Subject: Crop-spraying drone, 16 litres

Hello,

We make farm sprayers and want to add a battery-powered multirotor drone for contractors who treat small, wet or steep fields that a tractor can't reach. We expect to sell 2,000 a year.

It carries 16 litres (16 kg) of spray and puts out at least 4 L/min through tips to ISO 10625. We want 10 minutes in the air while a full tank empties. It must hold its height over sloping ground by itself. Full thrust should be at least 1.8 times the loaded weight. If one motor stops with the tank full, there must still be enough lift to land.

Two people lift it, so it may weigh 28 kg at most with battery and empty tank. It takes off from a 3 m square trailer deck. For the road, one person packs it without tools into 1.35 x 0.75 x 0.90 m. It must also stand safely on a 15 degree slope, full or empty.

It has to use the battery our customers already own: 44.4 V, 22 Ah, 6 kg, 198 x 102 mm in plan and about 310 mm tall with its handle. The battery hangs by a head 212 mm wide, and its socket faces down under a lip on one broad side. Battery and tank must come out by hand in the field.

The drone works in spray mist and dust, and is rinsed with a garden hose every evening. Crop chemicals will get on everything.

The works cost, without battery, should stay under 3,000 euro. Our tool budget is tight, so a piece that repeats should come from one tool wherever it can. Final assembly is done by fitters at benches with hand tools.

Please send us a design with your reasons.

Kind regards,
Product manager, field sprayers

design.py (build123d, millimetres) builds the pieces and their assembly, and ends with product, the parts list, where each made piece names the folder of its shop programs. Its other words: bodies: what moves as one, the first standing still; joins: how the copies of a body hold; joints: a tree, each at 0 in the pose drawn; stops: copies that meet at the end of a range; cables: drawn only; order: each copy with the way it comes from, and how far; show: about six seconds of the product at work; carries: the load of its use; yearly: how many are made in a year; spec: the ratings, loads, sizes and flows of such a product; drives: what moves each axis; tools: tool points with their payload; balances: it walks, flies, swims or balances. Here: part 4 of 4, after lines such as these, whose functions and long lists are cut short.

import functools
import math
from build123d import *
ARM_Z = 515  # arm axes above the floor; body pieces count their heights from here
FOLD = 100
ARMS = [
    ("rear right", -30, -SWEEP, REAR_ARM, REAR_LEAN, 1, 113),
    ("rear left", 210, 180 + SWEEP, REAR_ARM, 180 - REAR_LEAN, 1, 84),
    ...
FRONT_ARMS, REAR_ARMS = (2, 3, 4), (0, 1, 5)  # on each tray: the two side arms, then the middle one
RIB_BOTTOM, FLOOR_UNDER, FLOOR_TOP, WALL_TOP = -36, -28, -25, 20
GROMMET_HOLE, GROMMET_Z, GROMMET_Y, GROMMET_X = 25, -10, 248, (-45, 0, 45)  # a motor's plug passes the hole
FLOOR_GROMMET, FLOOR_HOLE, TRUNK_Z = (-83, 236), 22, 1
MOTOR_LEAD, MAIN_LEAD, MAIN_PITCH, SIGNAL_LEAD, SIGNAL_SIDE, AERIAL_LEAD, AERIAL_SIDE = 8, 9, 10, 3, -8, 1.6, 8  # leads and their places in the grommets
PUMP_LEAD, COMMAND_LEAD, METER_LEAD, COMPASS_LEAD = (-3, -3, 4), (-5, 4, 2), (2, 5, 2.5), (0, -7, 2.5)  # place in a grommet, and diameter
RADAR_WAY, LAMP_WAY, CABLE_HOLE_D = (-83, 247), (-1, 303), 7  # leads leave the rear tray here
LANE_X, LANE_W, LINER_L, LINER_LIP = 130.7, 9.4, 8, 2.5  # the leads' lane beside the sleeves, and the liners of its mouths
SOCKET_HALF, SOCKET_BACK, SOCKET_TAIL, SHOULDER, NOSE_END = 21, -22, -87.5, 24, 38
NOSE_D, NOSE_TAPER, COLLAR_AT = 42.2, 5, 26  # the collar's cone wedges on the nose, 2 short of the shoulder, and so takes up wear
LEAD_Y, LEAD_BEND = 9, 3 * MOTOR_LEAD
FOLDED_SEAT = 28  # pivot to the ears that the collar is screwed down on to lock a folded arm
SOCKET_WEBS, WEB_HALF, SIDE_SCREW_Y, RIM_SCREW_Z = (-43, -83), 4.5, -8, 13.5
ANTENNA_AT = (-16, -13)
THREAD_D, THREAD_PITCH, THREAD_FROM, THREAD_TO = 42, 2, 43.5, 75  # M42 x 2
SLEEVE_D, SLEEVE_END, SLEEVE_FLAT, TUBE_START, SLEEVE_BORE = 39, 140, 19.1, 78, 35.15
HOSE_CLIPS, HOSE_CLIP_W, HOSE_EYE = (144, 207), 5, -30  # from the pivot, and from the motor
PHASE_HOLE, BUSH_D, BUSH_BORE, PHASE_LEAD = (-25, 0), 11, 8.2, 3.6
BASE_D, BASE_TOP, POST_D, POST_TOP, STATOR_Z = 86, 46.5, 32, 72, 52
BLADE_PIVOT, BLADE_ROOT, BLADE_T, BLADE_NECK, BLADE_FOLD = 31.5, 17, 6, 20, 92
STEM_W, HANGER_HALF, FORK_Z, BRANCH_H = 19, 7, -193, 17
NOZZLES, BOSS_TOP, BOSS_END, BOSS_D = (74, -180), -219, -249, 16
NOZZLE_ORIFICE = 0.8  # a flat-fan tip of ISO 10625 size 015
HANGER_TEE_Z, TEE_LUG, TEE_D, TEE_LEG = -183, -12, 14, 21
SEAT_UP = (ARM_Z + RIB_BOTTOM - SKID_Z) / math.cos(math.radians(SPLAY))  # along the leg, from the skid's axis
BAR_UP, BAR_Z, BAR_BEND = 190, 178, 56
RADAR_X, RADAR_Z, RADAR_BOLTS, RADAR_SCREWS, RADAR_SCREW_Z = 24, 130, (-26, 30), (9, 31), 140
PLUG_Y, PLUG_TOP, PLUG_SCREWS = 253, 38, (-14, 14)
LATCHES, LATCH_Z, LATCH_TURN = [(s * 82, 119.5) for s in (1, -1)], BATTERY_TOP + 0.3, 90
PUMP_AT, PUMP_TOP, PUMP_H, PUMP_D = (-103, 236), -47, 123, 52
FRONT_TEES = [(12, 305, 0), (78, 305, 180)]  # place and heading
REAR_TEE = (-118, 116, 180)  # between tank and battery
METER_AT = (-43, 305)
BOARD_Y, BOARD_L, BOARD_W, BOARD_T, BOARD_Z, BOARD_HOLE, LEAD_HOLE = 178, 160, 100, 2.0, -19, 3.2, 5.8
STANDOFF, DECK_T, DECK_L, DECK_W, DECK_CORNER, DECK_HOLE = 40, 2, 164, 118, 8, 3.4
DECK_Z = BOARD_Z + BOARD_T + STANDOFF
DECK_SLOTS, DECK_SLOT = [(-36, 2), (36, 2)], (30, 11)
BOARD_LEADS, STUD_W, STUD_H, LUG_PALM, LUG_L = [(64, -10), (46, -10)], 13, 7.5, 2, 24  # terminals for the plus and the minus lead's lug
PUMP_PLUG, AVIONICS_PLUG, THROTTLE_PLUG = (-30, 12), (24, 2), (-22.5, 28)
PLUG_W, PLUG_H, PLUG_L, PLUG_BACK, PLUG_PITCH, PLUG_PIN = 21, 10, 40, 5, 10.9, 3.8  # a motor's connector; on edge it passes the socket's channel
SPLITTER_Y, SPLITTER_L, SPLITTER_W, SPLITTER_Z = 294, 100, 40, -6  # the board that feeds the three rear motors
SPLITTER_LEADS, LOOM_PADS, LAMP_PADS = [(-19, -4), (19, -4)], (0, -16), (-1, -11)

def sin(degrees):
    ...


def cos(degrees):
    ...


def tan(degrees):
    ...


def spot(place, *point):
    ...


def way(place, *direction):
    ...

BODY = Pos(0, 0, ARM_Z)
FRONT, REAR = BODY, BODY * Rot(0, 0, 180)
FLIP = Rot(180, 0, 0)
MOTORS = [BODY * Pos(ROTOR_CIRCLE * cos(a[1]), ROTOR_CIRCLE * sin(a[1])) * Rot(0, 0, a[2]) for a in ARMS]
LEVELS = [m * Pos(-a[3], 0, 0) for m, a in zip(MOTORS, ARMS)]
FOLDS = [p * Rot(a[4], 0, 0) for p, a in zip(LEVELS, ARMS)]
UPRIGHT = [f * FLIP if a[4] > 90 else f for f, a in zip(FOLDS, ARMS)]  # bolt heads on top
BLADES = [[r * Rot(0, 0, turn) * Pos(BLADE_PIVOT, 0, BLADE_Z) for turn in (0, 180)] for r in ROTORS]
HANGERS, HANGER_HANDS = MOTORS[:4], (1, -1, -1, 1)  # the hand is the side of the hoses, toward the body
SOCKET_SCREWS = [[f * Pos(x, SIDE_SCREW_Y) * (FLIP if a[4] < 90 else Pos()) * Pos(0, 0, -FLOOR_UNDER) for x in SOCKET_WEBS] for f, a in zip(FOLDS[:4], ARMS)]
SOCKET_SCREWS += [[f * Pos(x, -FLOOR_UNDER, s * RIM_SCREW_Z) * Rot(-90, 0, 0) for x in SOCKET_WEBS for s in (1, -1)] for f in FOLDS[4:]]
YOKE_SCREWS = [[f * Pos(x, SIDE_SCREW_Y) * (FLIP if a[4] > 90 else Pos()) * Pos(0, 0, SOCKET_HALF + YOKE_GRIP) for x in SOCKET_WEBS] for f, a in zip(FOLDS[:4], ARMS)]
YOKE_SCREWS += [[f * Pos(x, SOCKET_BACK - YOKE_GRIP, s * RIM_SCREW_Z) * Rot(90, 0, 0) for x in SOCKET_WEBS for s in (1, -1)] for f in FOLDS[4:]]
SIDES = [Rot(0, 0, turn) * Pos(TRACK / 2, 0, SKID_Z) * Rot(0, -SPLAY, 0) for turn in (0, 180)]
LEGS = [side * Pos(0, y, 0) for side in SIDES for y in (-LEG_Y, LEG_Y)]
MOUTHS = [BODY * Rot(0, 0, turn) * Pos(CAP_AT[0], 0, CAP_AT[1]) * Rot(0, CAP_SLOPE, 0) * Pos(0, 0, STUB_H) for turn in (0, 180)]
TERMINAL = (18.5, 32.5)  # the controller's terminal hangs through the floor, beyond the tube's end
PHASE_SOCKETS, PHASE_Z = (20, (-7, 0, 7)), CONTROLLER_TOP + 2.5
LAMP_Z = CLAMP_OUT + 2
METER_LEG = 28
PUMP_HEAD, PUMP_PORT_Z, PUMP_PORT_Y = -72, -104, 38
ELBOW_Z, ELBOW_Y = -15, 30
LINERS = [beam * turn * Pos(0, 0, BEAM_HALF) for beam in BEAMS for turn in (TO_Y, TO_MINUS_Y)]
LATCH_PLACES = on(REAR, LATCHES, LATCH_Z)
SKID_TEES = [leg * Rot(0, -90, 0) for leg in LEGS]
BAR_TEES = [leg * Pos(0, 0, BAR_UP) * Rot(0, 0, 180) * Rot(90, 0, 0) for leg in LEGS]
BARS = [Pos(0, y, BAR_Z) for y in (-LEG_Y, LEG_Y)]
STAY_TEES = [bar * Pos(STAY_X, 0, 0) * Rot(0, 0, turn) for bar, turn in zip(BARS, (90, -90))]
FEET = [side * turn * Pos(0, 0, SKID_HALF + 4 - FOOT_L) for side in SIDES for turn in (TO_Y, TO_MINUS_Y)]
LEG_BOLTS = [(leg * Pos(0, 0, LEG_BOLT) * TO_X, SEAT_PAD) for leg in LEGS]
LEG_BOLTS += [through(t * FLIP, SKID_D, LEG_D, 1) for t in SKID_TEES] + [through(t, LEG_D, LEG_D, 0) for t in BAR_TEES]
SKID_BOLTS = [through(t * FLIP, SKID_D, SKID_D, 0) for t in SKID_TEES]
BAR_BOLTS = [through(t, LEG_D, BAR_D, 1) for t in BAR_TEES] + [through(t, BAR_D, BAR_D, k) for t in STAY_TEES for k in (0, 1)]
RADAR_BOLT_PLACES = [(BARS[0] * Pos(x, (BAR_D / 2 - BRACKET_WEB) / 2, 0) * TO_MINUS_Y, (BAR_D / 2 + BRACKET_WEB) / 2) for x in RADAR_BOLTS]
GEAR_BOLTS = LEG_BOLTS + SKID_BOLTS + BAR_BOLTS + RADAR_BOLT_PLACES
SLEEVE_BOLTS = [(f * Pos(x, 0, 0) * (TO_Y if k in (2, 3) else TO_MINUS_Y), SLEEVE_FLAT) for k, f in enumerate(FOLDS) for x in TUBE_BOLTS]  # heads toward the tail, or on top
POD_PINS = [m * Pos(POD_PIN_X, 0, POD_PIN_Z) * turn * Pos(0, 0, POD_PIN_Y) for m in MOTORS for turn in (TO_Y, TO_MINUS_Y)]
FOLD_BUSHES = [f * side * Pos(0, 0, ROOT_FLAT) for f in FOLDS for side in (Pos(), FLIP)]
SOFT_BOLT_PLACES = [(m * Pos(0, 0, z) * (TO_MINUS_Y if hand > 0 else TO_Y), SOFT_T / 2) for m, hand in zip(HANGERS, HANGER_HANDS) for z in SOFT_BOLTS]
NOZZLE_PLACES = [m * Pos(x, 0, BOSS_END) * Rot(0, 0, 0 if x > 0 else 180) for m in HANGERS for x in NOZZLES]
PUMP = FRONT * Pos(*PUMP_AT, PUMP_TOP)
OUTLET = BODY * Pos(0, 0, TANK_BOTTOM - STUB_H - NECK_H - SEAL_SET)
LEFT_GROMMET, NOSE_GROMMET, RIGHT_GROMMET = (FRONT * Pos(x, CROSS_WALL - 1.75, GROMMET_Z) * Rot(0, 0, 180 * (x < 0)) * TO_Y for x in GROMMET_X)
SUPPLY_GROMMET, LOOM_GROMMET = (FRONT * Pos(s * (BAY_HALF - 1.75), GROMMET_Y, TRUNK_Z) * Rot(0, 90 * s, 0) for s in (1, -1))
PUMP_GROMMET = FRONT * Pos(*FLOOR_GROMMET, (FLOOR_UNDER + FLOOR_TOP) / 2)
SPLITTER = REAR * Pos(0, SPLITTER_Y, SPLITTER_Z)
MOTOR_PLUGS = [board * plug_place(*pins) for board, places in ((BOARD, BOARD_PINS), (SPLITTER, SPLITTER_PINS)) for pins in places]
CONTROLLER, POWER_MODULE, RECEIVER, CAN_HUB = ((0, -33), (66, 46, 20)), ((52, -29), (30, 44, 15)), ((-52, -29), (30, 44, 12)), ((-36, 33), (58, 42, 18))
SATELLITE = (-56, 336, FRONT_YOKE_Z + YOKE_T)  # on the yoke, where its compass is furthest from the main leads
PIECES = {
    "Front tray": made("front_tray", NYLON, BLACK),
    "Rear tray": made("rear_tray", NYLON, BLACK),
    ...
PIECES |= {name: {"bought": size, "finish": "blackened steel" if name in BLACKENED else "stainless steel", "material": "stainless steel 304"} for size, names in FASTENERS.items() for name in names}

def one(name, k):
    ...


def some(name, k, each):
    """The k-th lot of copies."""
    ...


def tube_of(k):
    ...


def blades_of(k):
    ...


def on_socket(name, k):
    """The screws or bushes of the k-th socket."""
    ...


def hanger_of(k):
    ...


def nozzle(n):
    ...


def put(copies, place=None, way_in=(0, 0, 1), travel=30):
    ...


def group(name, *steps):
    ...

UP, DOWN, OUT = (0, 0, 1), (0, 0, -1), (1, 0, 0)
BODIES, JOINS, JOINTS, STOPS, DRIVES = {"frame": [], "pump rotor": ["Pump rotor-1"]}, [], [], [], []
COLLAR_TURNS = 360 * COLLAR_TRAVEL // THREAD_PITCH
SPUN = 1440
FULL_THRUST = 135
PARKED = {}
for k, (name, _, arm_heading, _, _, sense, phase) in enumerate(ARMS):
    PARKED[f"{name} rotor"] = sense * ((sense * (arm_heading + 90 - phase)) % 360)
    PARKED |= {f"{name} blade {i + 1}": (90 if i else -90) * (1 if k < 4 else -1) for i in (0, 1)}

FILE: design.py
for k, (name, *_) in enumerate(ARMS):
    arm, collar_body, rotor, fold = f"{name} arm", f"{name} collar", f"{name} rotor", f"{name} fold"
    root_k, socket_k, collar_k = one("Arm root", k), one("Fold socket", k), one("Lock collar", k)
    BODIES[arm] = [root_k, tube_of(k), *(one(p, k) for p in ("Collar ring", "Motor pod", "Clamp cap", "Speed controller", "Pod lid", "Wire bush", "Motor base", "Stator", "Lamp lens", "Arm lamp")),
                   *(c for p, n in (("Fold bush", 2), ("Tube bolt", 2), ("Tube nut", 2), ("Pod screw", 2), ("Clamp screw", 4), ("Motor screw", 4), ("Bearing outer ring", 2)) for c in some(p, k, n))]
    BODIES[collar_body] = [collar_k]
    BODIES[rotor] = [*(one(p, k) for p in ("Motor bell", "Magnet ring", "Motor shaft", "Bearing spacer", "Shaft washer", "Shaft screw", "Hub spacer")),
                     *(c for p, n in (("Bearing inner ring", 2), ("Hub plate", 2), ("Hub screw", 4), ("Blade washer", 4), ("Blade bolt", 2), ("Blade nut", 2)) for c in some(p, k, n))]
    JOINS += [[tube_of(k), root_k, "glue"], [one("Clamp cap", k), tube_of(k), "clamp"], [one("Speed controller", k), one("Motor pod", k), "glue"], [one("Stator", k), one("Motor base", k), "glue"],
              [one("Lamp lens", k), one("Motor pod", k), "glue"], [one("Arm lamp", k), one("Lamp lens", k), "glue"], [one("Magnet ring", k), one("Motor bell", k), "glue"], [one("Motor shaft", k), one("Motor bell", k), "press"],
              [one("Wire bush", k), one("Pod lid", k), "press"], [one("Collar ring", k), root_k, "snap"], *([bush, root_k, "press"] for bush in some("Fold bush", k, 2))]
    JOINS += [[bush, "Front tray-1" if k in FRONT_ARMS else "Rear tray-1", "press"] for bush in on_socket("Socket bush", k)]  # set with heat
    JOINS += [[ring, one("Motor base", k), "glue"] for ring in some("Bearing outer ring", k, 2)] + [[ring, one("Motor shaft", k), "press"] for ring in some("Bearing inner ring", k, 2)]
    if k < 4:
        BODIES[arm] += [hanger_of(k), *(one(p, k) for p in ("Hanger mount", "Soft root", "Hanger tee", "Lug screw")), *nozzle(2 * k), *nozzle(2 * k + 1),
                        *(c for p in ("Hose clip", "Mount screw", "Soft root bolt", "Soft root nut") for c in some(p, k, 2))]
        JOINS += [[clip, tube_of(k), "press"] for clip in some("Hose clip", k, 2)]
    JOINTS += [
        {"name": fold, "type": "hinge", "on": "frame", "moves": arm, "at": spot(FOLDS[k], 0, 0, 0), "axis": way(FOLDS[k], *UP), "range": [0, FOLD],
         "after": {**PARKED, collar_body: COLLAR_TURNS}, "holds_by": [collar_k, socket_k]},
        {"name": collar_body, "type": "screw", "on": arm, "moves": collar_body, "at": spot(FOLDS[k], SHOULDER, 0, 0), "axis": way(FOLDS[k], *OUT), "pitch": THREAD_PITCH, "range": [0, COLLAR_TURNS],
         "holds_by": [one("Collar ring", k), collar_k]},
        {"name": rotor, "type": "hinge", "on": arm, "moves": rotor, "at": spot(MOTORS[k], 0, 0, STATOR_Z), "axis": UP},
    ]
    STOPS += [{"joint": fold, "at": at, "between": [root_k, socket_k]} for at in (0, FOLD)]
    STOPS += [{"joint": collar_body, "at": 0, "between": [collar_k, socket_k]}, {"joint": collar_body, "at": COLLAR_TURNS, "between": [collar_k, one("Tube bolt", 2 * k)]}]
    DRIVES += [{"joint": rotor, "by": [one("Stator", k), one("Magnet ring", k)], "rated": 3.4, "peak": 6, "speed": 4300 * 6}]
    for i, blade in enumerate(blades_of(k)):
        BODIES[f"{name} blade {i + 1}"] = [blade, one("Blade bush", 2 * k + i)]
        JOINS += [[one("Blade bush", 2 * k + i), blade, "press"]]  # set with heat
        JOINTS += [{"name": f"{name} blade {i + 1}", "type": "hinge", "on": rotor, "moves": f"{name} blade {i + 1}", "at": spot(BLADES[k][i], 0, 0, 0), "axis": UP,
                    "range": [-BLADE_FOLD, BLADE_FOLD], "holds_by": [one("Blade washer", 4 * k + 2 * i + 1), blade]}]
        STOPS += [{"joint": f"{name} blade {i + 1}", "at": at, "between": [blade, one("Hub spacer", k)]} for at in (-BLADE_FOLD, BLADE_FOLD)]

JOINTS += [{"name": "pump", "type": "hinge", "on": "frame", "moves": "pump rotor", "at": spot(PUMP, 0, 0, -30), "axis": UP}]
DRIVES += [{"joint": "pump", "by": ["Pump-1", "Pump rotor-1"], "rated": 0.3, "peak": 0.45, "speed": 3000 * 6}]
for i, latch_place in enumerate(LATCH_PLACES):
    name = f"latch {i + 1}"
    BODIES[name] = [one("Latch", i)]
    JOINTS += [{"name": name, "type": "hinge", "on": "frame", "moves": name, "at": spot(latch_place, 0, 0, 0), "axis": UP, "range": [0, LATCH_TURN], "holds_by": [one("Latch washer", i), one("Latch", i)]}]
    STOPS += [{"joint": name, "at": at, "between": [one("Latch", i), "Rear tray-1"]} for at in (0, LATCH_TURN)]

MODULES = [f"{m}-1" for m in ("Flight controller", "Power module", "Receiver", "CAN hub")]
FRONT_INSERTS, REAR_INSERTS = some("Insert", 0, 6) + some("Beam bush", 0, 4), some("Insert", 3, 2) + some("Latch insert", 0, 2) + some("Beam bush", 1, 4)
GROMMETS = {"Side arm grommet-1": LEFT_GROMMET, "Side arm grommet-2": RIGHT_GROMMET, "Nose grommet-1": NOSE_GROMMET, "Pump grommet-1": PUMP_GROMMET * FLIP, "Supply grommet-1": SUPPLY_GROMMET, "Loom grommet-1": LOOM_GROMMET}
TIES = {"Leg tie-1": "Leg-1", "Leg tie-2": "Leg-1", "Crossbar tie-1": "Crossbar-1"}
JOINS += [[i, "Front tray-1", "press"] for i in FRONT_INSERTS] + [[i, "Rear tray-1", "press"] for i in REAR_INSERTS]  # set with heat
JOINS += [[g, "Front tray-1", "snap"] for g in GROMMETS] + [[one("Skid foot", i), one("Skid", i // 2), "press"] for i in range(4)] + [[tie, tube, "tie"] for tie, tube in TIES.items()]
JOINS += [[m, "Avionics deck-1", "glue"] for m in MODULES] + [["Satellite antenna-1", "Front yoke-1", "glue"], ["Status lamp-1", "Rear tray-1", "glue"], ["Bay gasket-1", "Front tray-1", "glue"]]  # adhesive pads and tape
JOINS += [[p, board, "solder"] for k, board in enumerate(("Distribution board-1", "Splitter board-1")) for p in some("Motor plug", k, 3)]
JOINS += [[t, "Distribution board-1", "solder"] for t in some("Supply terminal", 0, 2)] + [["Potting-1", part, "glue"] for part in ("Splitter board-1", "Splitter case-1")]
JOINS += [[one("Beam liner", i), one("Side beam", i // 2), "press"] for i in range(4)]
JOINS += [[neck, "Tank-1", "weld"] for neck in some("Filler neck", 0, 3)]  # spin-welded
JOINS += [[one(part, i), one("Tank cap", i), "snap"] for part in ("Vent valve", "Cap seal") for i in (0, 1)] + [["Cap seal-3", "Tank outlet-1", "snap"]]
JOINS += [["Tank-1", "Side beam-1", "rests"], ["Tank-1", "Side beam-2", "rests"], ["Battery-1", "Rear tray-1", "rests"]]  # the latches keep both down


# ---------------------------------------------------------------- order of assembly
def bolted(bolt, nut_copy, middle, length):
    return [put(bolt, middle, UP, length + 5), put(nut_copy, middle, DOWN, 15)]


def gear_bolt(n):
    """Bolt and nut of the n-th place in the landing gear."""
    names = [one(name, i) for name, places in (("Leg bolt", LEG_BOLTS), ("Skid bolt", SKID_BOLTS), ("Crossbar bolt", BAR_BOLTS), ("Radar bracket bolt", RADAR_BOLT_PLACES)) for i in range(len(places))]
    return bolted(names[n], one("Gear nut", n), GEAR_BOLTS[n][0], 40)


def shells(name, places, k, bolt):
    """Both shells of a tee go on with their first bolt, which is tightened once the second tube is in."""
    return [put(one(name, 2 * k), places[k], UP, 25), put(one(name, 2 * k + 1), places[k], DOWN, 25), *gear_bolt(bolt)]


def gear_steps():
    steps = []
    for i, legs in enumerate(((0, 3), (1, 2))):
        trestle, runner = [put(one("Crossbar", i)), *shells("Stay tee shell", STAY_TEES, i, 20 + 2 * i)], [put(one("Skid", i))]
        for k in legs:
            trestle += [*shells("Crossbar tee shell", BAR_TEES, k, 16 + k), put(one("Leg", k), LEGS[k], UP, BAR_UP + 20), *gear_bolt(8 + k), put(one("Leg seat", k), LEGS[k], UP, 50), *gear_bolt(k)]
        for k in (2 * i, 2 * i + 1):
            runner += [*shells("Skid tee shell", SKID_TEES, k, 12 + k), put(one("Skid foot", k), FEET[k], UP, 70)]
        steps += [group(f"trestle {i + 1}", *trestle), group(f"runner {i + 1}", *runner)]
    gear = [put("@trestle 1"), put("Stay-1", BODY, (0, 1, 0), 30), *gear_bolt(21), put("@trestle 2", BODY, (0, 1, 0), 30), *gear_bolt(23)]
    for i in (0, 1):
        gear += [put(f"@runner {i + 1}", SIDES[i], DOWN, 30), *gear_bolt(4 + 2 * i), *gear_bolt(5 + 2 * i)]
    gear += [put("Radar bracket-1", BODY, (0, -1, 0), 20), *gear_bolt(24), *gear_bolt(25), put("Ground radar-1", BODY, DOWN, 30), put(some("Radar screw", 0, 2), BODY, (0, -1, 0), 15)]
    return steps + [group("landing gear", *gear)]


def socket_steps(k):
    under = SOCKET_SCREWS[k][0]
    return [put(on_socket("Socket bush", k), under, UP, 20), put(one("Fold socket", k), BODY, UP, 60), put(on_socket("Socket screw", k), under, UP, 25)]


def body_steps():
    """The battery plug's short leads and the loom are soldered to the splitter on the bench, before it is potted."""
    beams = [group(f"beam {i + 1}", put(one("Side beam", i)), *(put(one("Beam liner", k), LINERS[k], UP, 15) for k in (2 * i, 2 * i + 1))) for i in (0, 1)]
    return [*beams, *gear_steps(), group("splitter", put("Splitter board-1"), put(some("Motor plug", 1, 3), BODY, UP, 15)),
            group("potted splitter", put("Splitter case-1"), put("@splitter", BODY, UP, 15), {"put": ["Potting-1"], "in_place": "poured"}),
            group("rear tray", put("Rear tray-1"), put(REAR_INSERTS, BODY, UP, 60)),
            put("Front tray-1"), put(FRONT_INSERTS, BODY, UP, 80), *(put(f"@beam {i}", BODY, UP, 90) for i in (1, 2)), put("@rear tray", BODY, DOWN, 110), put(some("Beam sleeve", 0, 8), BODY, UP, 70),
            *(step for k in range(6) for step in socket_steps(k)),
            put("@potted splitter", BODY, UP, 50), put(some("Board screw", 1, 2), BODY, UP, 50), put("Battery plug-1", BODY, UP, 70), put(some("Plug screw", 0, 2), BODY, DOWN, 20),
            put(["Front yoke-1", "Rear yoke-1"], BODY, UP, 60), *(put(on_socket("Yoke screw", k), YOKE_SCREWS[k][0], UP, 20) for k in range(6)), put(some("Beam bolt", 0, 8), BODY, UP, 80),
            put("@landing gear", BODY, DOWN, 30), put(some("Beam washer", 0, 8), BODY, DOWN, 15), put(some("Beam nut", 0, 8), BODY, DOWN, 15), {"put": list(TIES), "in_place": "tied"}]


def arm_steps(k):
    name, m, f = ARMS[k][0], MOTORS[k], FOLDS[k]
    low, high = zip(some("Bearing outer ring", k, 2), some("Bearing inner ring", k, 2))
    steps = [
        group(f"{name} bell", put(one("Motor bell", k)), put(one("Motor shaft", k), m, UP, 50), put(one("Magnet ring", k), m, DOWN, 40)),
        group(f"{name} motor", put(one("Motor base", k)), put(list(low), m, DOWN, 20), put(one("Bearing spacer", k), m, UP, 30), put(list(high), m, UP, 20), put(one("Stator", k), m, UP, 30), put(f"@{name} bell", m, UP, 40),
              put(one("Shaft washer", k), m, DOWN, 15), put(one("Shaft screw", k), m, DOWN, 20)),
        group(f"{name} lid", put(one("Pod lid", k)), put(one("Wire bush", k), m, DOWN, 12)),
        group(f"{name} pod", put(one("Motor pod", k)), put(one("Speed controller", k), m, UP, 55), put(f"@{name} lid", m, UP, 20), put(f"@{name} motor", m, UP, 30), put(some("Motor screw", k, 4), m, DOWN, 55)),
        group(f"{name} lamp", put(one("Lamp lens", k)), put(one("Arm lamp", k), m, (-1, 0, 0), 25)),
    ]
    arm = [put(one("Arm root", k)), *(put(one("Fold bush", i), FOLD_BUSHES[i], UP, 10) for i in (2 * k, 2 * k + 1)), put(one("Collar ring", k), f, (-1, 0, 0), 60), put(one("Lock collar", k), f, OUT, SLEEVE_END),
           put(tube_of(k), f, OUT, 80), *bolted(some("Tube bolt", k, 2), some("Tube nut", k, 2), SLEEVE_BOLTS[2 * k][0], 45)]
    arm += [put(some("Hose clip", k, 2), f, OUT, ARMS[k][3])] if k < 4 else []
    arm += [put(f"@{name} pod", m, UP, 40), *(put(one("Pod screw", i), POD_PINS[i], UP, 15) for i in (2 * k, 2 * k + 1)), put(f"@{name} lamp", m, OUT, 20), put(one("Clamp cap", k), m, DOWN, 40), put(some("Clamp screw", k, 4), m, DOWN, 25)]
    steps += [group(f"{name} arm", *arm), {"put": [f"@{name} arm"], "path": [way(f, NOSE_END - COLLAR_AT + 0.5, 0, 0), way(f, 0, 60, 0)]}, *bolted(one("Fold bolt", k), one("Fold nut", k), UPRIGHT[k], 50)]
    if k < 4:
        hand = HANGER_HANDS[k]
        steps += [group(f"{name} hanger", put(hanger_of(k)), *(put(nozzle(2 * k + i), m, DOWN, 20) for i in (0, 1)), put(one("Hanger tee", k), m, (0, hand, 0), 15), put(one("Lug screw", k), m, (0, hand, 0), 20),
                        put(one("Soft root", k), m, UP, 25), put(one("Hanger mount", k), m, UP, 25), *bolted(some("Soft root bolt", k, 2), some("Soft root nut", k, 2), SOFT_BOLT_PLACES[2 * k][0], 20)),
                  put(f"@{name} hanger", m, DOWN, 20), put(some("Mount screw", k, 2), m, DOWN, 12)]
    return steps


def propeller_steps(k):
    name, m, washers = ARMS[k][0], MOTORS[k], some("Blade washer", k, 4)
    blades = [group(f"{name} blade {i + 1}", put(blade), put(one("Blade bush", 2 * k + i), m, UP, 12)) for i, blade in enumerate(blades_of(k))]
    return [*blades, group(f"{name} propeller", put(one("Hub plate", 2 * k)), put([one("Hub spacer", k), *washers[::2]], m, UP, 15), *(put(f"@{name} blade {i}", m, UP, 20) for i in (1, 2)),
                  put(washers[1::2], m, UP, 15), put(one("Hub plate", 2 * k + 1), m, UP, 15),
                  *bolted(some("Blade bolt", k, 2), some("Blade nut", k, 2), m, 25)), put(f"@{name} propeller", m, UP, 25), put(some("Hub screw", k, 4), m, UP, 30)]


ORDER = [
    *body_steps(), *(step for k in range(6) for step in arm_steps(k)),
    put(some("Whip antenna", 0, 2), BODY, DOWN, 15), put([*some("Body tee", 0, 3), "Flow meter-1", "Pump bracket-1", "Status lamp-1"], BODY, DOWN, 25), put(some("Lug screw", 1, 4) + some("Bracket screw", 0, 2), BODY, DOWN, 20),
    put(["Pump-1", "Pump rotor-1"], BODY, (-1, 0, 0), 70), put(some("Pump screw", 0, 4), BODY, OUT, 15),
    *(put(g, p, DOWN, 7) for g, p in GROMMETS.items()),  # closed round their leads, and pushed in from inside the bay
    group("board", put("Distribution board-1"), put(some("Motor plug", 0, 3) + some("Supply terminal", 0, 2), BODY, UP, 15)), put("@board", BODY, UP, 80), put(some("Standoff", 0, 4) + some("Board screw", 0, 2), BODY, UP, 80),
    put(some("Cable lug", 0, 2), BODY, UP, 60), put(some("Terminal screw", 0, 2), BODY, UP, 60),
    put("Avionics deck-1", BODY, UP, 40), put(some("Deck screw", 0, 4), BODY, UP, 40), put([*MODULES, "Satellite antenna-1"], BODY, UP, 40), put("Bay gasket-1", BODY, UP, 15),
    put(["Front cover-1", "Rear cover-1"], BODY, UP, 100), put(some("Cover screw", 0, 10), BODY, UP, 90),
    *(group(f"cap {i + 1}", put(one("Tank cap", i)), put(one("Vent valve", i), m, UP, 20), put(one("Cap seal", i), m, DOWN, 25)) for i, m in enumerate(MOUTHS)),
    group("outlet", put("Tank outlet-1"), put("Cap seal-3", BODY, UP, 45)),
    group("tank", put("Tank-1"), *(put(part, m, UP, 25) for i, m in enumerate(MOUTHS) for part in (one("Filler neck", i), f"@cap {i + 1}")), put("Filler neck-3", BODY, DOWN, 25), put("@outlet", BODY, DOWN, 50)),
    put("@tank", BODY, UP, 480), put("Battery-1", BODY, UP, 420),
    *({**put(one("Latch", i), BODY, UP, 80), "turn": {"at": spot(p, 0, 0, 0), "axis": UP, "angle": LATCH_TURN}} for i, p in enumerate(LATCH_PLACES)),
    put(some("Latch washer", 0, 2), BODY, UP, 70), put(some("Latch screw", 0, 2), BODY, UP, 70),
    *(step for k in range(6) for step in propeller_steps(k)),
]


# ---------------------------------------------------------------- cables and hoses
def lead(d, finish, *runs, radius=0):
    """Straight stretches joined by round bends. A run is a body, a place, and points that count from that place."""
    stops = [(body, Vector(spot(place, *point))) for body, place, *points in runs for point in points]
    legs = [q - p for (_, p), (_, q) in zip(stops, stops[1:])]
    ways = [leg.normalized() for leg in legs]
    turns = [0, *(a.get_angle(b) for a, b in zip(ways, ways[1:])), 0]
    wanted = [max((radius or 4 * d) * tan(turn / 2), d) if turn > 0.1 else 0 for turn in turns]
    room = [min(1, leg.length / max(s + t, 0.001)) for leg, s, t in zip(legs, wanted, wanted[1:])]
    through = [(*stops[0], ways[0])]
    for k, (a, b) in enumerate(zip(ways, ways[1:]), 1):
        (body, corner), setback = stops[k], wanted[k] * min(room[k - 1], room[k])
        apex = [(body, corner + (b - a).normalized() * (setback * tan(turns[k] / 4)), (a + b).normalized())] if turns[k] > 35 else []
        through += [(body, corner - a * setback, a), *apex, (body, corner + b * setback, b)]
    through += [(*stops[-1], ways[-1])]
    through = through[:1] + [new for old, new in zip(through, through[1:]) if (new[1] - old[1]).length > 0.5]
    return {"d": d, "finish": finish, "through": [[body, [round(v, 2) for v in point], [round(v, 4) for v in along]] for body, point, along in through]}


def fixed(place, *points):
    return ("frame", place, *points)


def link(d, start, end, height=68):
    """A lead that arches from the top of one module to the top of another."""
    return lead(d, WIRE, fixed(FRONT, start, (*start[:2], height), (*end[:2], height), end))


def top_of(module, x, y):
    return module[0][0] + x, BOARD_Y + module[0][1] + y, DECK_Z + DECK_T + module[1][2]


WIRE, RED, HOSE = "black rubber", "#b3201a plastic", "#dfe3e4 plastic"
BOARD_TOP, RADAR_LANE_Z = BOARD_Z + BOARD_T, -14
LUG_Z, PLUG_END = BOARD_TOP + STUD_H + MAIN_LEAD / 2 - 0.5, (0, PLUG_L, PLUG_H / 2)
CABLES = []

# from the battery's plug one pair runs through the right beam to the distribution board, the other straight into the splitter
for s, (x, y), (pad_x, pad_y), colour in zip((-1, 1), BOARD_LEADS, SPLITTER_LEADS, (RED, WIRE)):
    z, lug_end, bend = TRUNK_Z + s * MAIN_PITCH / 2, BOARD_Y + y + LUG_L, 3 * MAIN_LEAD
    plan = [(22, -PLUG_Y - 3), (LANE_X, -PLUG_Y - 3), (LANE_X, GROMMET_Y), (x, GROMMET_Y)]
    CABLES += [lead(MAIN_LEAD, colour, fixed(BODY, *((u, v, z) for u, v in plan), (x, lug_end, LUG_Z + 0.5)), radius=bend)]
    CABLES += [lead(MAIN_LEAD, colour, fixed(SPLITTER, (s * 15, PLUG_Y + 10 - SPLITTER_Y, BOARD_T + bend), (pad_x, pad_y, BOARD_T + bend), (pad_x, pad_y, BOARD_T)), radius=bend)]

for k, (name, _, _, length, *_) in enumerate(ARMS):
    arm, its_plug = f"{name} arm", MOTOR_PLUGS[(3, 4, 2, 0, 1, 5)[k]]
    ahead = (0, PLUG_L + (9, 9, 55, 55, 36, 8)[k], PLUG_H / 2)
    # the motor's lead slides freely beside the fold's plain pin and the tube's bolts; its two pairs lie in a chafe sleeve, drawn round
    CABLES += [lead(MOTOR_LEAD, WIRE, fixed(its_plug, PLUG_END, ahead), fixed(FOLDS[k], (SOCKET_TAIL + (-25 if k in (2, 3) else 20), LEAD_Y, 0), (SOCKET_WEBS[0], LEAD_Y, 0)),
                    (arm, FOLDS[k], (THREAD_FROM + 6, LEAD_Y, 0), (TUBE_START + 6, 6, 7.5), (SLEEVE_END + 20, 6, 7.5)), (arm, MOTORS[k], (-80, 0, 0), (TERMINAL[0] + 1.5, 0, 0)))]
    for turn, y in zip((-120, 0, 120), PHASE_SOCKETS[1]):
        in_bush = (PHASE_HOLE[0] + 2.2 * cos(turn), PHASE_HOLE[1] + 2.2 * sin(turn))
        CABLES += [lead(PHASE_LEAD, WIRE, (arm, MOTORS[k], (*in_bush, STATOR_Z), (*in_bush, PHASE_Z), (-5, y, PHASE_Z), (PHASE_SOCKETS[0], y, PHASE_Z)), radius=3 * PHASE_LEAD)]
    CABLES += [lead(1.6, colour, (arm, MOTORS[k], (TERMINAL[1] - 1.5, y, 0), (LAMP_Z, y, 0))) for y, colour in ((2, RED), (-2, WIRE))]

HUB_FACE, HUB_HEIGHT, SIGNAL_Y = BOARD_Y + CAN_HUB[0][1] + CAN_HUB[1][1] / 2, DECK_Z + DECK_T + 11, GROMMET_Y + SIGNAL_SIDE
CONTROLLER_FACE, SLOT_Y, COMPASS_Z = BOARD_Y + CONTROLLER[0][1] + CONTROLLER[1][1] / 2, BOARD_Y + DECK_SLOTS[0][1], GROMMET_Z - COMPASS_LEAD[1]
PUMP_WAY, COMMAND_WAY, METER_WAY = ((FLOOR_GROMMET[0] + x, FLOOR_GROMMET[1] + y) for x, y, _ in (PUMP_LEAD, COMMAND_LEAD, METER_LEAD))
PUMP_OUTLET, AVIONICS_OUTLET, THROTTLE_INLET = ((x, BOARD_Y + y) for x, y in (PUMP_PLUG, AVIONICS_PLUG, THROTTLE_PLUG))
CABLES += [
    lead(3, RED, fixed(FRONT, (*AVIONICS_OUTLET, BOARD_TOP), (*AVIONICS_OUTLET, 4), (42, SLOT_Y + 2.5, 18), (42, SLOT_Y + 2.5, HUB_HEIGHT), (42, SLOT_Y - 9, HUB_HEIGHT))),
    link(3, top_of(POWER_MODULE, 0, -10), top_of(CONTROLLER, 20, -6)), link(3, top_of(POWER_MODULE, 0, 14), top_of(CAN_HUB, 20, -14), 72), link(2.5, top_of(RECEIVER, 0, -10), top_of(CONTROLLER, -20, -6)),
    link(2.5, top_of(CAN_HUB, 0, -14), top_of(CONTROLLER, -20, 14), 62),
    lead(COMPASS_LEAD[2], WIRE, fixed(FRONT * Pos(*SATELLITE) * Rot(0, 0, -45), (24, 0, 8), (62, 0, 8)),
         fixed(FRONT, (0, 284, COMPASS_Z), (0, 250, COMPASS_Z), (0, 250, HUB_HEIGHT - 5), (0, CONTROLLER_FACE, HUB_HEIGHT - 5))),
    # from the flight controller: the front throttles to their header, the pump's command to its driver, the rear throttles and the lamp's lines to the splitter
    lead(SIGNAL_LEAD, WIRE, fixed(FRONT, (-26, CONTROLLER_FACE, HUB_HEIGHT), (-26, SLOT_Y, HUB_HEIGHT), (-26, SLOT_Y, 14), (*THROTTLE_INLET, 14), (*THROTTLE_INLET, BOARD_TOP)), radius=10),
    lead(COMMAND_LEAD[2], WIRE, fixed(FRONT, (-31, CONTROLLER_FACE, HUB_HEIGHT), (-31, SLOT_Y, HUB_HEIGHT), (-31, SLOT_Y, 16), (COMMAND_WAY[0], SLOT_Y, 16), (*COMMAND_WAY, 16), (*COMMAND_WAY, PUMP_TOP))),
    lead(SIGNAL_LEAD, WIRE, fixed(FRONT, (-10, CONTROLLER_FACE, HUB_HEIGHT), (-10, SLOT_Y + 7, HUB_HEIGHT), (-93, SLOT_Y + 7, HUB_HEIGHT), (-93, 222, TRUNK_Z), (-93, SIGNAL_Y, TRUNK_Z), (-LANE_X, SIGNAL_Y, TRUNK_Z)),
         fixed(REAR, (LANE_X, PLUG_Y, TRUNK_Z), (70, PLUG_Y, TRUNK_Z)), fixed(SPLITTER, (42, LOOM_PADS[1], 13), (*LOOM_PADS, 13), (*LOOM_PADS, BOARD_T)), radius=10),
    lead(2.5, WIRE, fixed(SPLITTER, (*LAMP_PADS, BOARD_T), (*LAMP_PADS, 12), (-10, -26.5, 12), (-10, -26.5, -11.5)), fixed(REAR, (*LAMP_WAY, SPLITTER_Z - 11.5), (*LAMP_WAY, FLOOR_UNDER)), radius=8),
    # the radar's lead runs through the right beam and down the rear leg
    lead(SIGNAL_LEAD, WIRE, fixed(FRONT, (-14, HUB_FACE, HUB_HEIGHT), (-14, HUB_FACE + 14, HUB_HEIGHT), (92, SIGNAL_Y, HUB_HEIGHT), (92, SIGNAL_Y, TRUNK_Z), (113, SIGNAL_Y, TRUNK_Z), (LANE_X - 7, 229, RADAR_LANE_Z), (LANE_X - 1, 220, RADAR_LANE_Z), (LANE_X, 200, RADAR_LANE_Z), (LANE_X, -RADAR_WAY[1], RADAR_LANE_Z)),
         fixed(REAR, (*RADAR_WAY, RADAR_LANE_Z), (*RADAR_WAY, RIB_BOTTOM - 14), (-118, RADAR_WAY[1], RIB_BOTTOM - 30)), fixed(LEGS[0], (0, -14.3, SEAT_UP - 90), (0, -14.3, BAR_UP + 45), (-9, -16, BAR_UP + 14)),
         fixed(BARS[0], (193, -14, 17), (165, -9.8, 0), (85, -9.8, 0), (RADAR_X + 40, -9.8, -18), (RADAR_X + 34, 0, -34), (RADAR_X + 34, 0, RADAR_Z - BAR_Z)), radius=11),
    lead(PUMP_LEAD[2], WIRE, fixed(FRONT, (*PUMP_OUTLET, BOARD_TOP), (*PUMP_OUTLET, 8), (-45, PUMP_WAY[1], 8), (*PUMP_WAY, 8), (*PUMP_WAY, PUMP_TOP))),
    lead(METER_LEAD[2], WIRE, fixed(FRONT, (-52, HUB_FACE, HUB_HEIGHT - 5), (-52, METER_WAY[1] + 3, HUB_HEIGHT - 5), (*METER_WAY, HUB_HEIGHT - 5), (*METER_WAY, -42), (METER_WAY[0], 270, -42), (METER_WAY[0], 298, -53), (METER_WAY[0], 324, -52), (METER_AT[0] - 10, 324, -50))),
]
# aerial leads: from the receiver through a front grommet into each socket
for k, s, y in ((2, 1, 12), (3, -1, 4)):
    start, x = top_of(RECEIVER, 8 * s, y), s * (GROMMET_X[2] + AERIAL_SIDE)
    CABLES += [lead(AERIAL_LEAD, WIRE, fixed(FRONT, start, (*start[:2], 56), (x + 4 * s, 256, 56), (x + 4 * s, 256, 8), (x, 256, GROMMET_Z), (x, 282, GROMMET_Z), (x + 26 * s, 304, 6)),
                    fixed(FOLDS[k], (SOCKET_TAIL - 20, -10, 0), (ANTENNA_AT[0] - 2, -10, 0), (*ANTENNA_AT, s * (SOCKET_HALF - 4.5))))]

HOSE_Z, PORT_Z = RIB_BOTTOM - TEE_D / 2, PUMP_TOP + PUMP_PORT_Z
(LEFT_X, LINE_Y, _), (RIGHT_X, _, _), (BACK_X, BACK_Y, _) = *FRONT_TEES, REAR_TEE

CABLES += [
    lead(12, HOSE, fixed(OUTLET, (0, ELBOW_Y - 12, ELBOW_Z), (0, 120, ELBOW_Z)), fixed(FRONT, (PUMP_AT[0], 135, PORT_Z), (PUMP_AT[0], PUMP_AT[1] - PUMP_PORT_Y + 12, PORT_Z))),
    lead(8, HOSE, fixed(FRONT, (PUMP_AT[0], PUMP_AT[1] + PUMP_PORT_Y - 10, PORT_Z), (PUMP_AT[0], LINE_Y, PORT_Z), (PUMP_AT[0], LINE_Y, HOSE_Z), (METER_AT[0] - METER_LEG + 10, LINE_Y, HOSE_Z)), radius=30),
    lead(8, HOSE, fixed(FRONT, (METER_AT[0] + METER_LEG - 10, LINE_Y, HOSE_Z), (LEFT_X - TEE_LEG + 10, LINE_Y, HOSE_Z))),
    lead(8, HOSE, fixed(FRONT, (LEFT_X + TEE_LEG - 10, LINE_Y, HOSE_Z), (RIGHT_X - TEE_LEG + 10, LINE_Y, HOSE_Z))),
    lead(8, HOSE, fixed(FRONT, *((x, y, HOSE_Z) for x, y in ((RIGHT_X, LINE_Y - TEE_LEG + 10), (RIGHT_X, 260), (105, 222), (105, 132), (-BACK_X, 96), (-BACK_X, TEE_LEG - 10 - BACK_Y)))), radius=50),
]
# each arm's hose hangs in a loop that lets the arm fold
HOSE_STARTS = [
    *(fixed(REAR, (BACK_X + s * (TEE_LEG - 10), BACK_Y, HOSE_Z), (s * 140, BACK_Y, HOSE_Z), (s * 178, BACK_Y, HOSE_Z), (s * 185, 290, -62)) for s in (-1, 1)),
    fixed(FRONT, (RIGHT_X + TEE_LEG - 10, LINE_Y, HOSE_Z), (RIGHT_X + TEE_LEG, LINE_Y, HOSE_Z), (135, LINE_Y, HOSE_Z), (150, 312, -150), (230, 330, -150)),
    fixed(FRONT, (LEFT_X, LINE_Y + TEE_LEG - 10, HOSE_Z), (LEFT_X, LINE_Y + TEE_LEG, HOSE_Z), (LEFT_X, 364, HOSE_Z), (-70, 345, -160), (-225, 330, -150)),
]
for k, hand in enumerate(HANGER_HANDS):
    arm, (near, far), side = f"{ARMS[k][0]} arm", (HOSE_CLIPS[0], ARMS[k][3] - HOSE_CLIPS[1]), hand * (HANGER_HALF + TEE_D / 2)
    CABLES += [lead(8, HOSE, HOSE_STARTS[k], (arm, LEVELS[k], (near - 60, 0, HOSE_EYE - 18), (near - 12, 0, HOSE_EYE), (near + 25, 0, HOSE_EYE), ((near + far) / 2, 0, HOSE_EYE - 8), (far - 25, 0, HOSE_EYE)),
                    (arm, MOTORS[k], (-78, 0, HOSE_EYE), (0, side, -98), (0, side, HANGER_TEE_Z + TEE_LEG - 10)), radius=70)]
    for x in NOZZLES:
        s = math.copysign(1, x)
        CABLES += [lead(6, HOSE, (arm, MOTORS[k], (s * (TEE_LEG - 10), side, HANGER_TEE_Z), (s * TEE_LEG, side, HANGER_TEE_Z), (s * (TEE_LEG + 7), side, HANGER_TEE_Z), (x, 0, HANGER_TEE_Z + 10 + abs(x) / 12), (x, 0, BOSS_END - 14)), radius=40)]

# Supply rails
#   44.4 V from the 12S battery (25 C, 550 A; its protection board opens on a short) through its plug: 108 A in a hover with a full tank, 216 A at the drives' rated torque, 365 A for seconds
#   the plug feeds each board by its own 6 AWG silicone pair in glass braid: 54 A in a hover, 180 A for seconds, which warms the copper less than 1 K/s; both boards are laid out for that peak
#   44.4 V behind fuse F1 (10 A): the pump's driver.  44.4 V behind fuse F2 (3 A): power module, and through it the CAN hub
#   5 V 3 A from the power module: flight controller, receiver, satellite antenna, flow meter, status lamp.  12 V 2 A from the CAN hub: radar
# Motors and sensors
#   each rotor: its speed controller in the pod (80 A; 18 A in a hover, 60 A for seconds), three 14 AWG phase wires with bullet plugs; the rotors have neither brake nor encoder
#   the 8 mm sleeve in each arm holds a 4 mm2 pair and the throttle pair, and ends in a keyed plug with two power poles and two signal pins
#   front and nose throttles: flight controller, header J8 and tracks of the distribution board, the plugs' signal pins.  Rear and tail throttles and status lamp: flight controller, loom, tracks of the splitter
#   pump: its own driver, fed by the 4 mm lead; the flight controller starts, meters and stops it by pulses of 1100 to 1940 us on the 2 mm lead, and it stands still without them; the nozzles' valves then shut
#   each arm lamp: 12 V outlet of its speed controller.  Flow meter and radar: CAN hub.  Whip antennas: receiver, coaxial leads.  Satellite antenna and compass: flight controller
#   there is no stop button: the pilot's radio disarms rotors and pump, and drawing the battery cuts every rail

# the passages between the hoses: out of the tank, through the pump, through a nozzle, which gives 0.6 L/min
FLOWS = [
    {"of": "water", "bar": 0.05, "in": spot(OUTLET, 0, 0, 60), "out": spot(OUTLET, 0, ELBOW_Y - 2, ELBOW_Z), "bore": 4},
    {"of": "water", "bar": 3.5, "in": spot(PUMP, 0, 2 - PUMP_PORT_Y, PUMP_PORT_Z), "out": spot(PUMP, 0, PUMP_PORT_Y - 2, PUMP_PORT_Z), "bore": 6},
    {"of": "water", "bar": 3.5, "in": spot(NOZZLE_PLACES[0], 0, 0, 9), "out": spot(NOZZLE_PLACES[0], 0, 0, -71), "bore": NOZZLE_ORIFICE},
]
SPIN = {f"{a[0]} rotor": a[5] * SPUN for a in ARMS}
product = {
    "name": "Six-rotor 16 L crop spraying drone",
    "yearly": 2000,
    "pieces": PIECES,
    "bodies": BODIES,
    "joins": JOINS,
    "joints": JOINTS,
    "stops": STOPS,
    "drives": DRIVES,
    "tools": [{"on": "Tank-1", "at": [0, 0, ARM_Z - 95], "payload_kg": 16}],
    "balances": True,
    "cables": CABLES,
    "order": ORDER,
    "show": [
        {"light": True, "move": {**SPIN, "pump": 2 * SPUN}, "seconds": 3, "steady": True},
        {"move": {**{joint: value + SPIN.get(joint, 0) for joint, value in PARKED.items()}, **{f"{a[0]} collar": COLLAR_TURNS for a in ARMS}}, "seconds": 1},
        {"move": {f"{ARMS[k][0]} fold": FOLD for k in (0, 1, 4, 5)}, "seconds": 1},
        {"move": {f"{ARMS[k][0]} fold": FOLD for k in (2, 3)}, "seconds": 1},
        {"move": {f"{a[0]} collar": 360 * (FOLDED_SEAT - COLLAR_AT) // THREAD_PITCH for a in ARMS}, "seconds": 0.5},
    ],
    "carries": [{"on": ["Side beam-1", "Side beam-2"], "newtons": 160}],
    "spec": {"grams": 23000, "volts": 44.4, "flows": FLOWS, "loads": [{"on": one("Motor bell", k), "newtons": FULL_THRUST, "way": UP} for k in range(6)]},
}
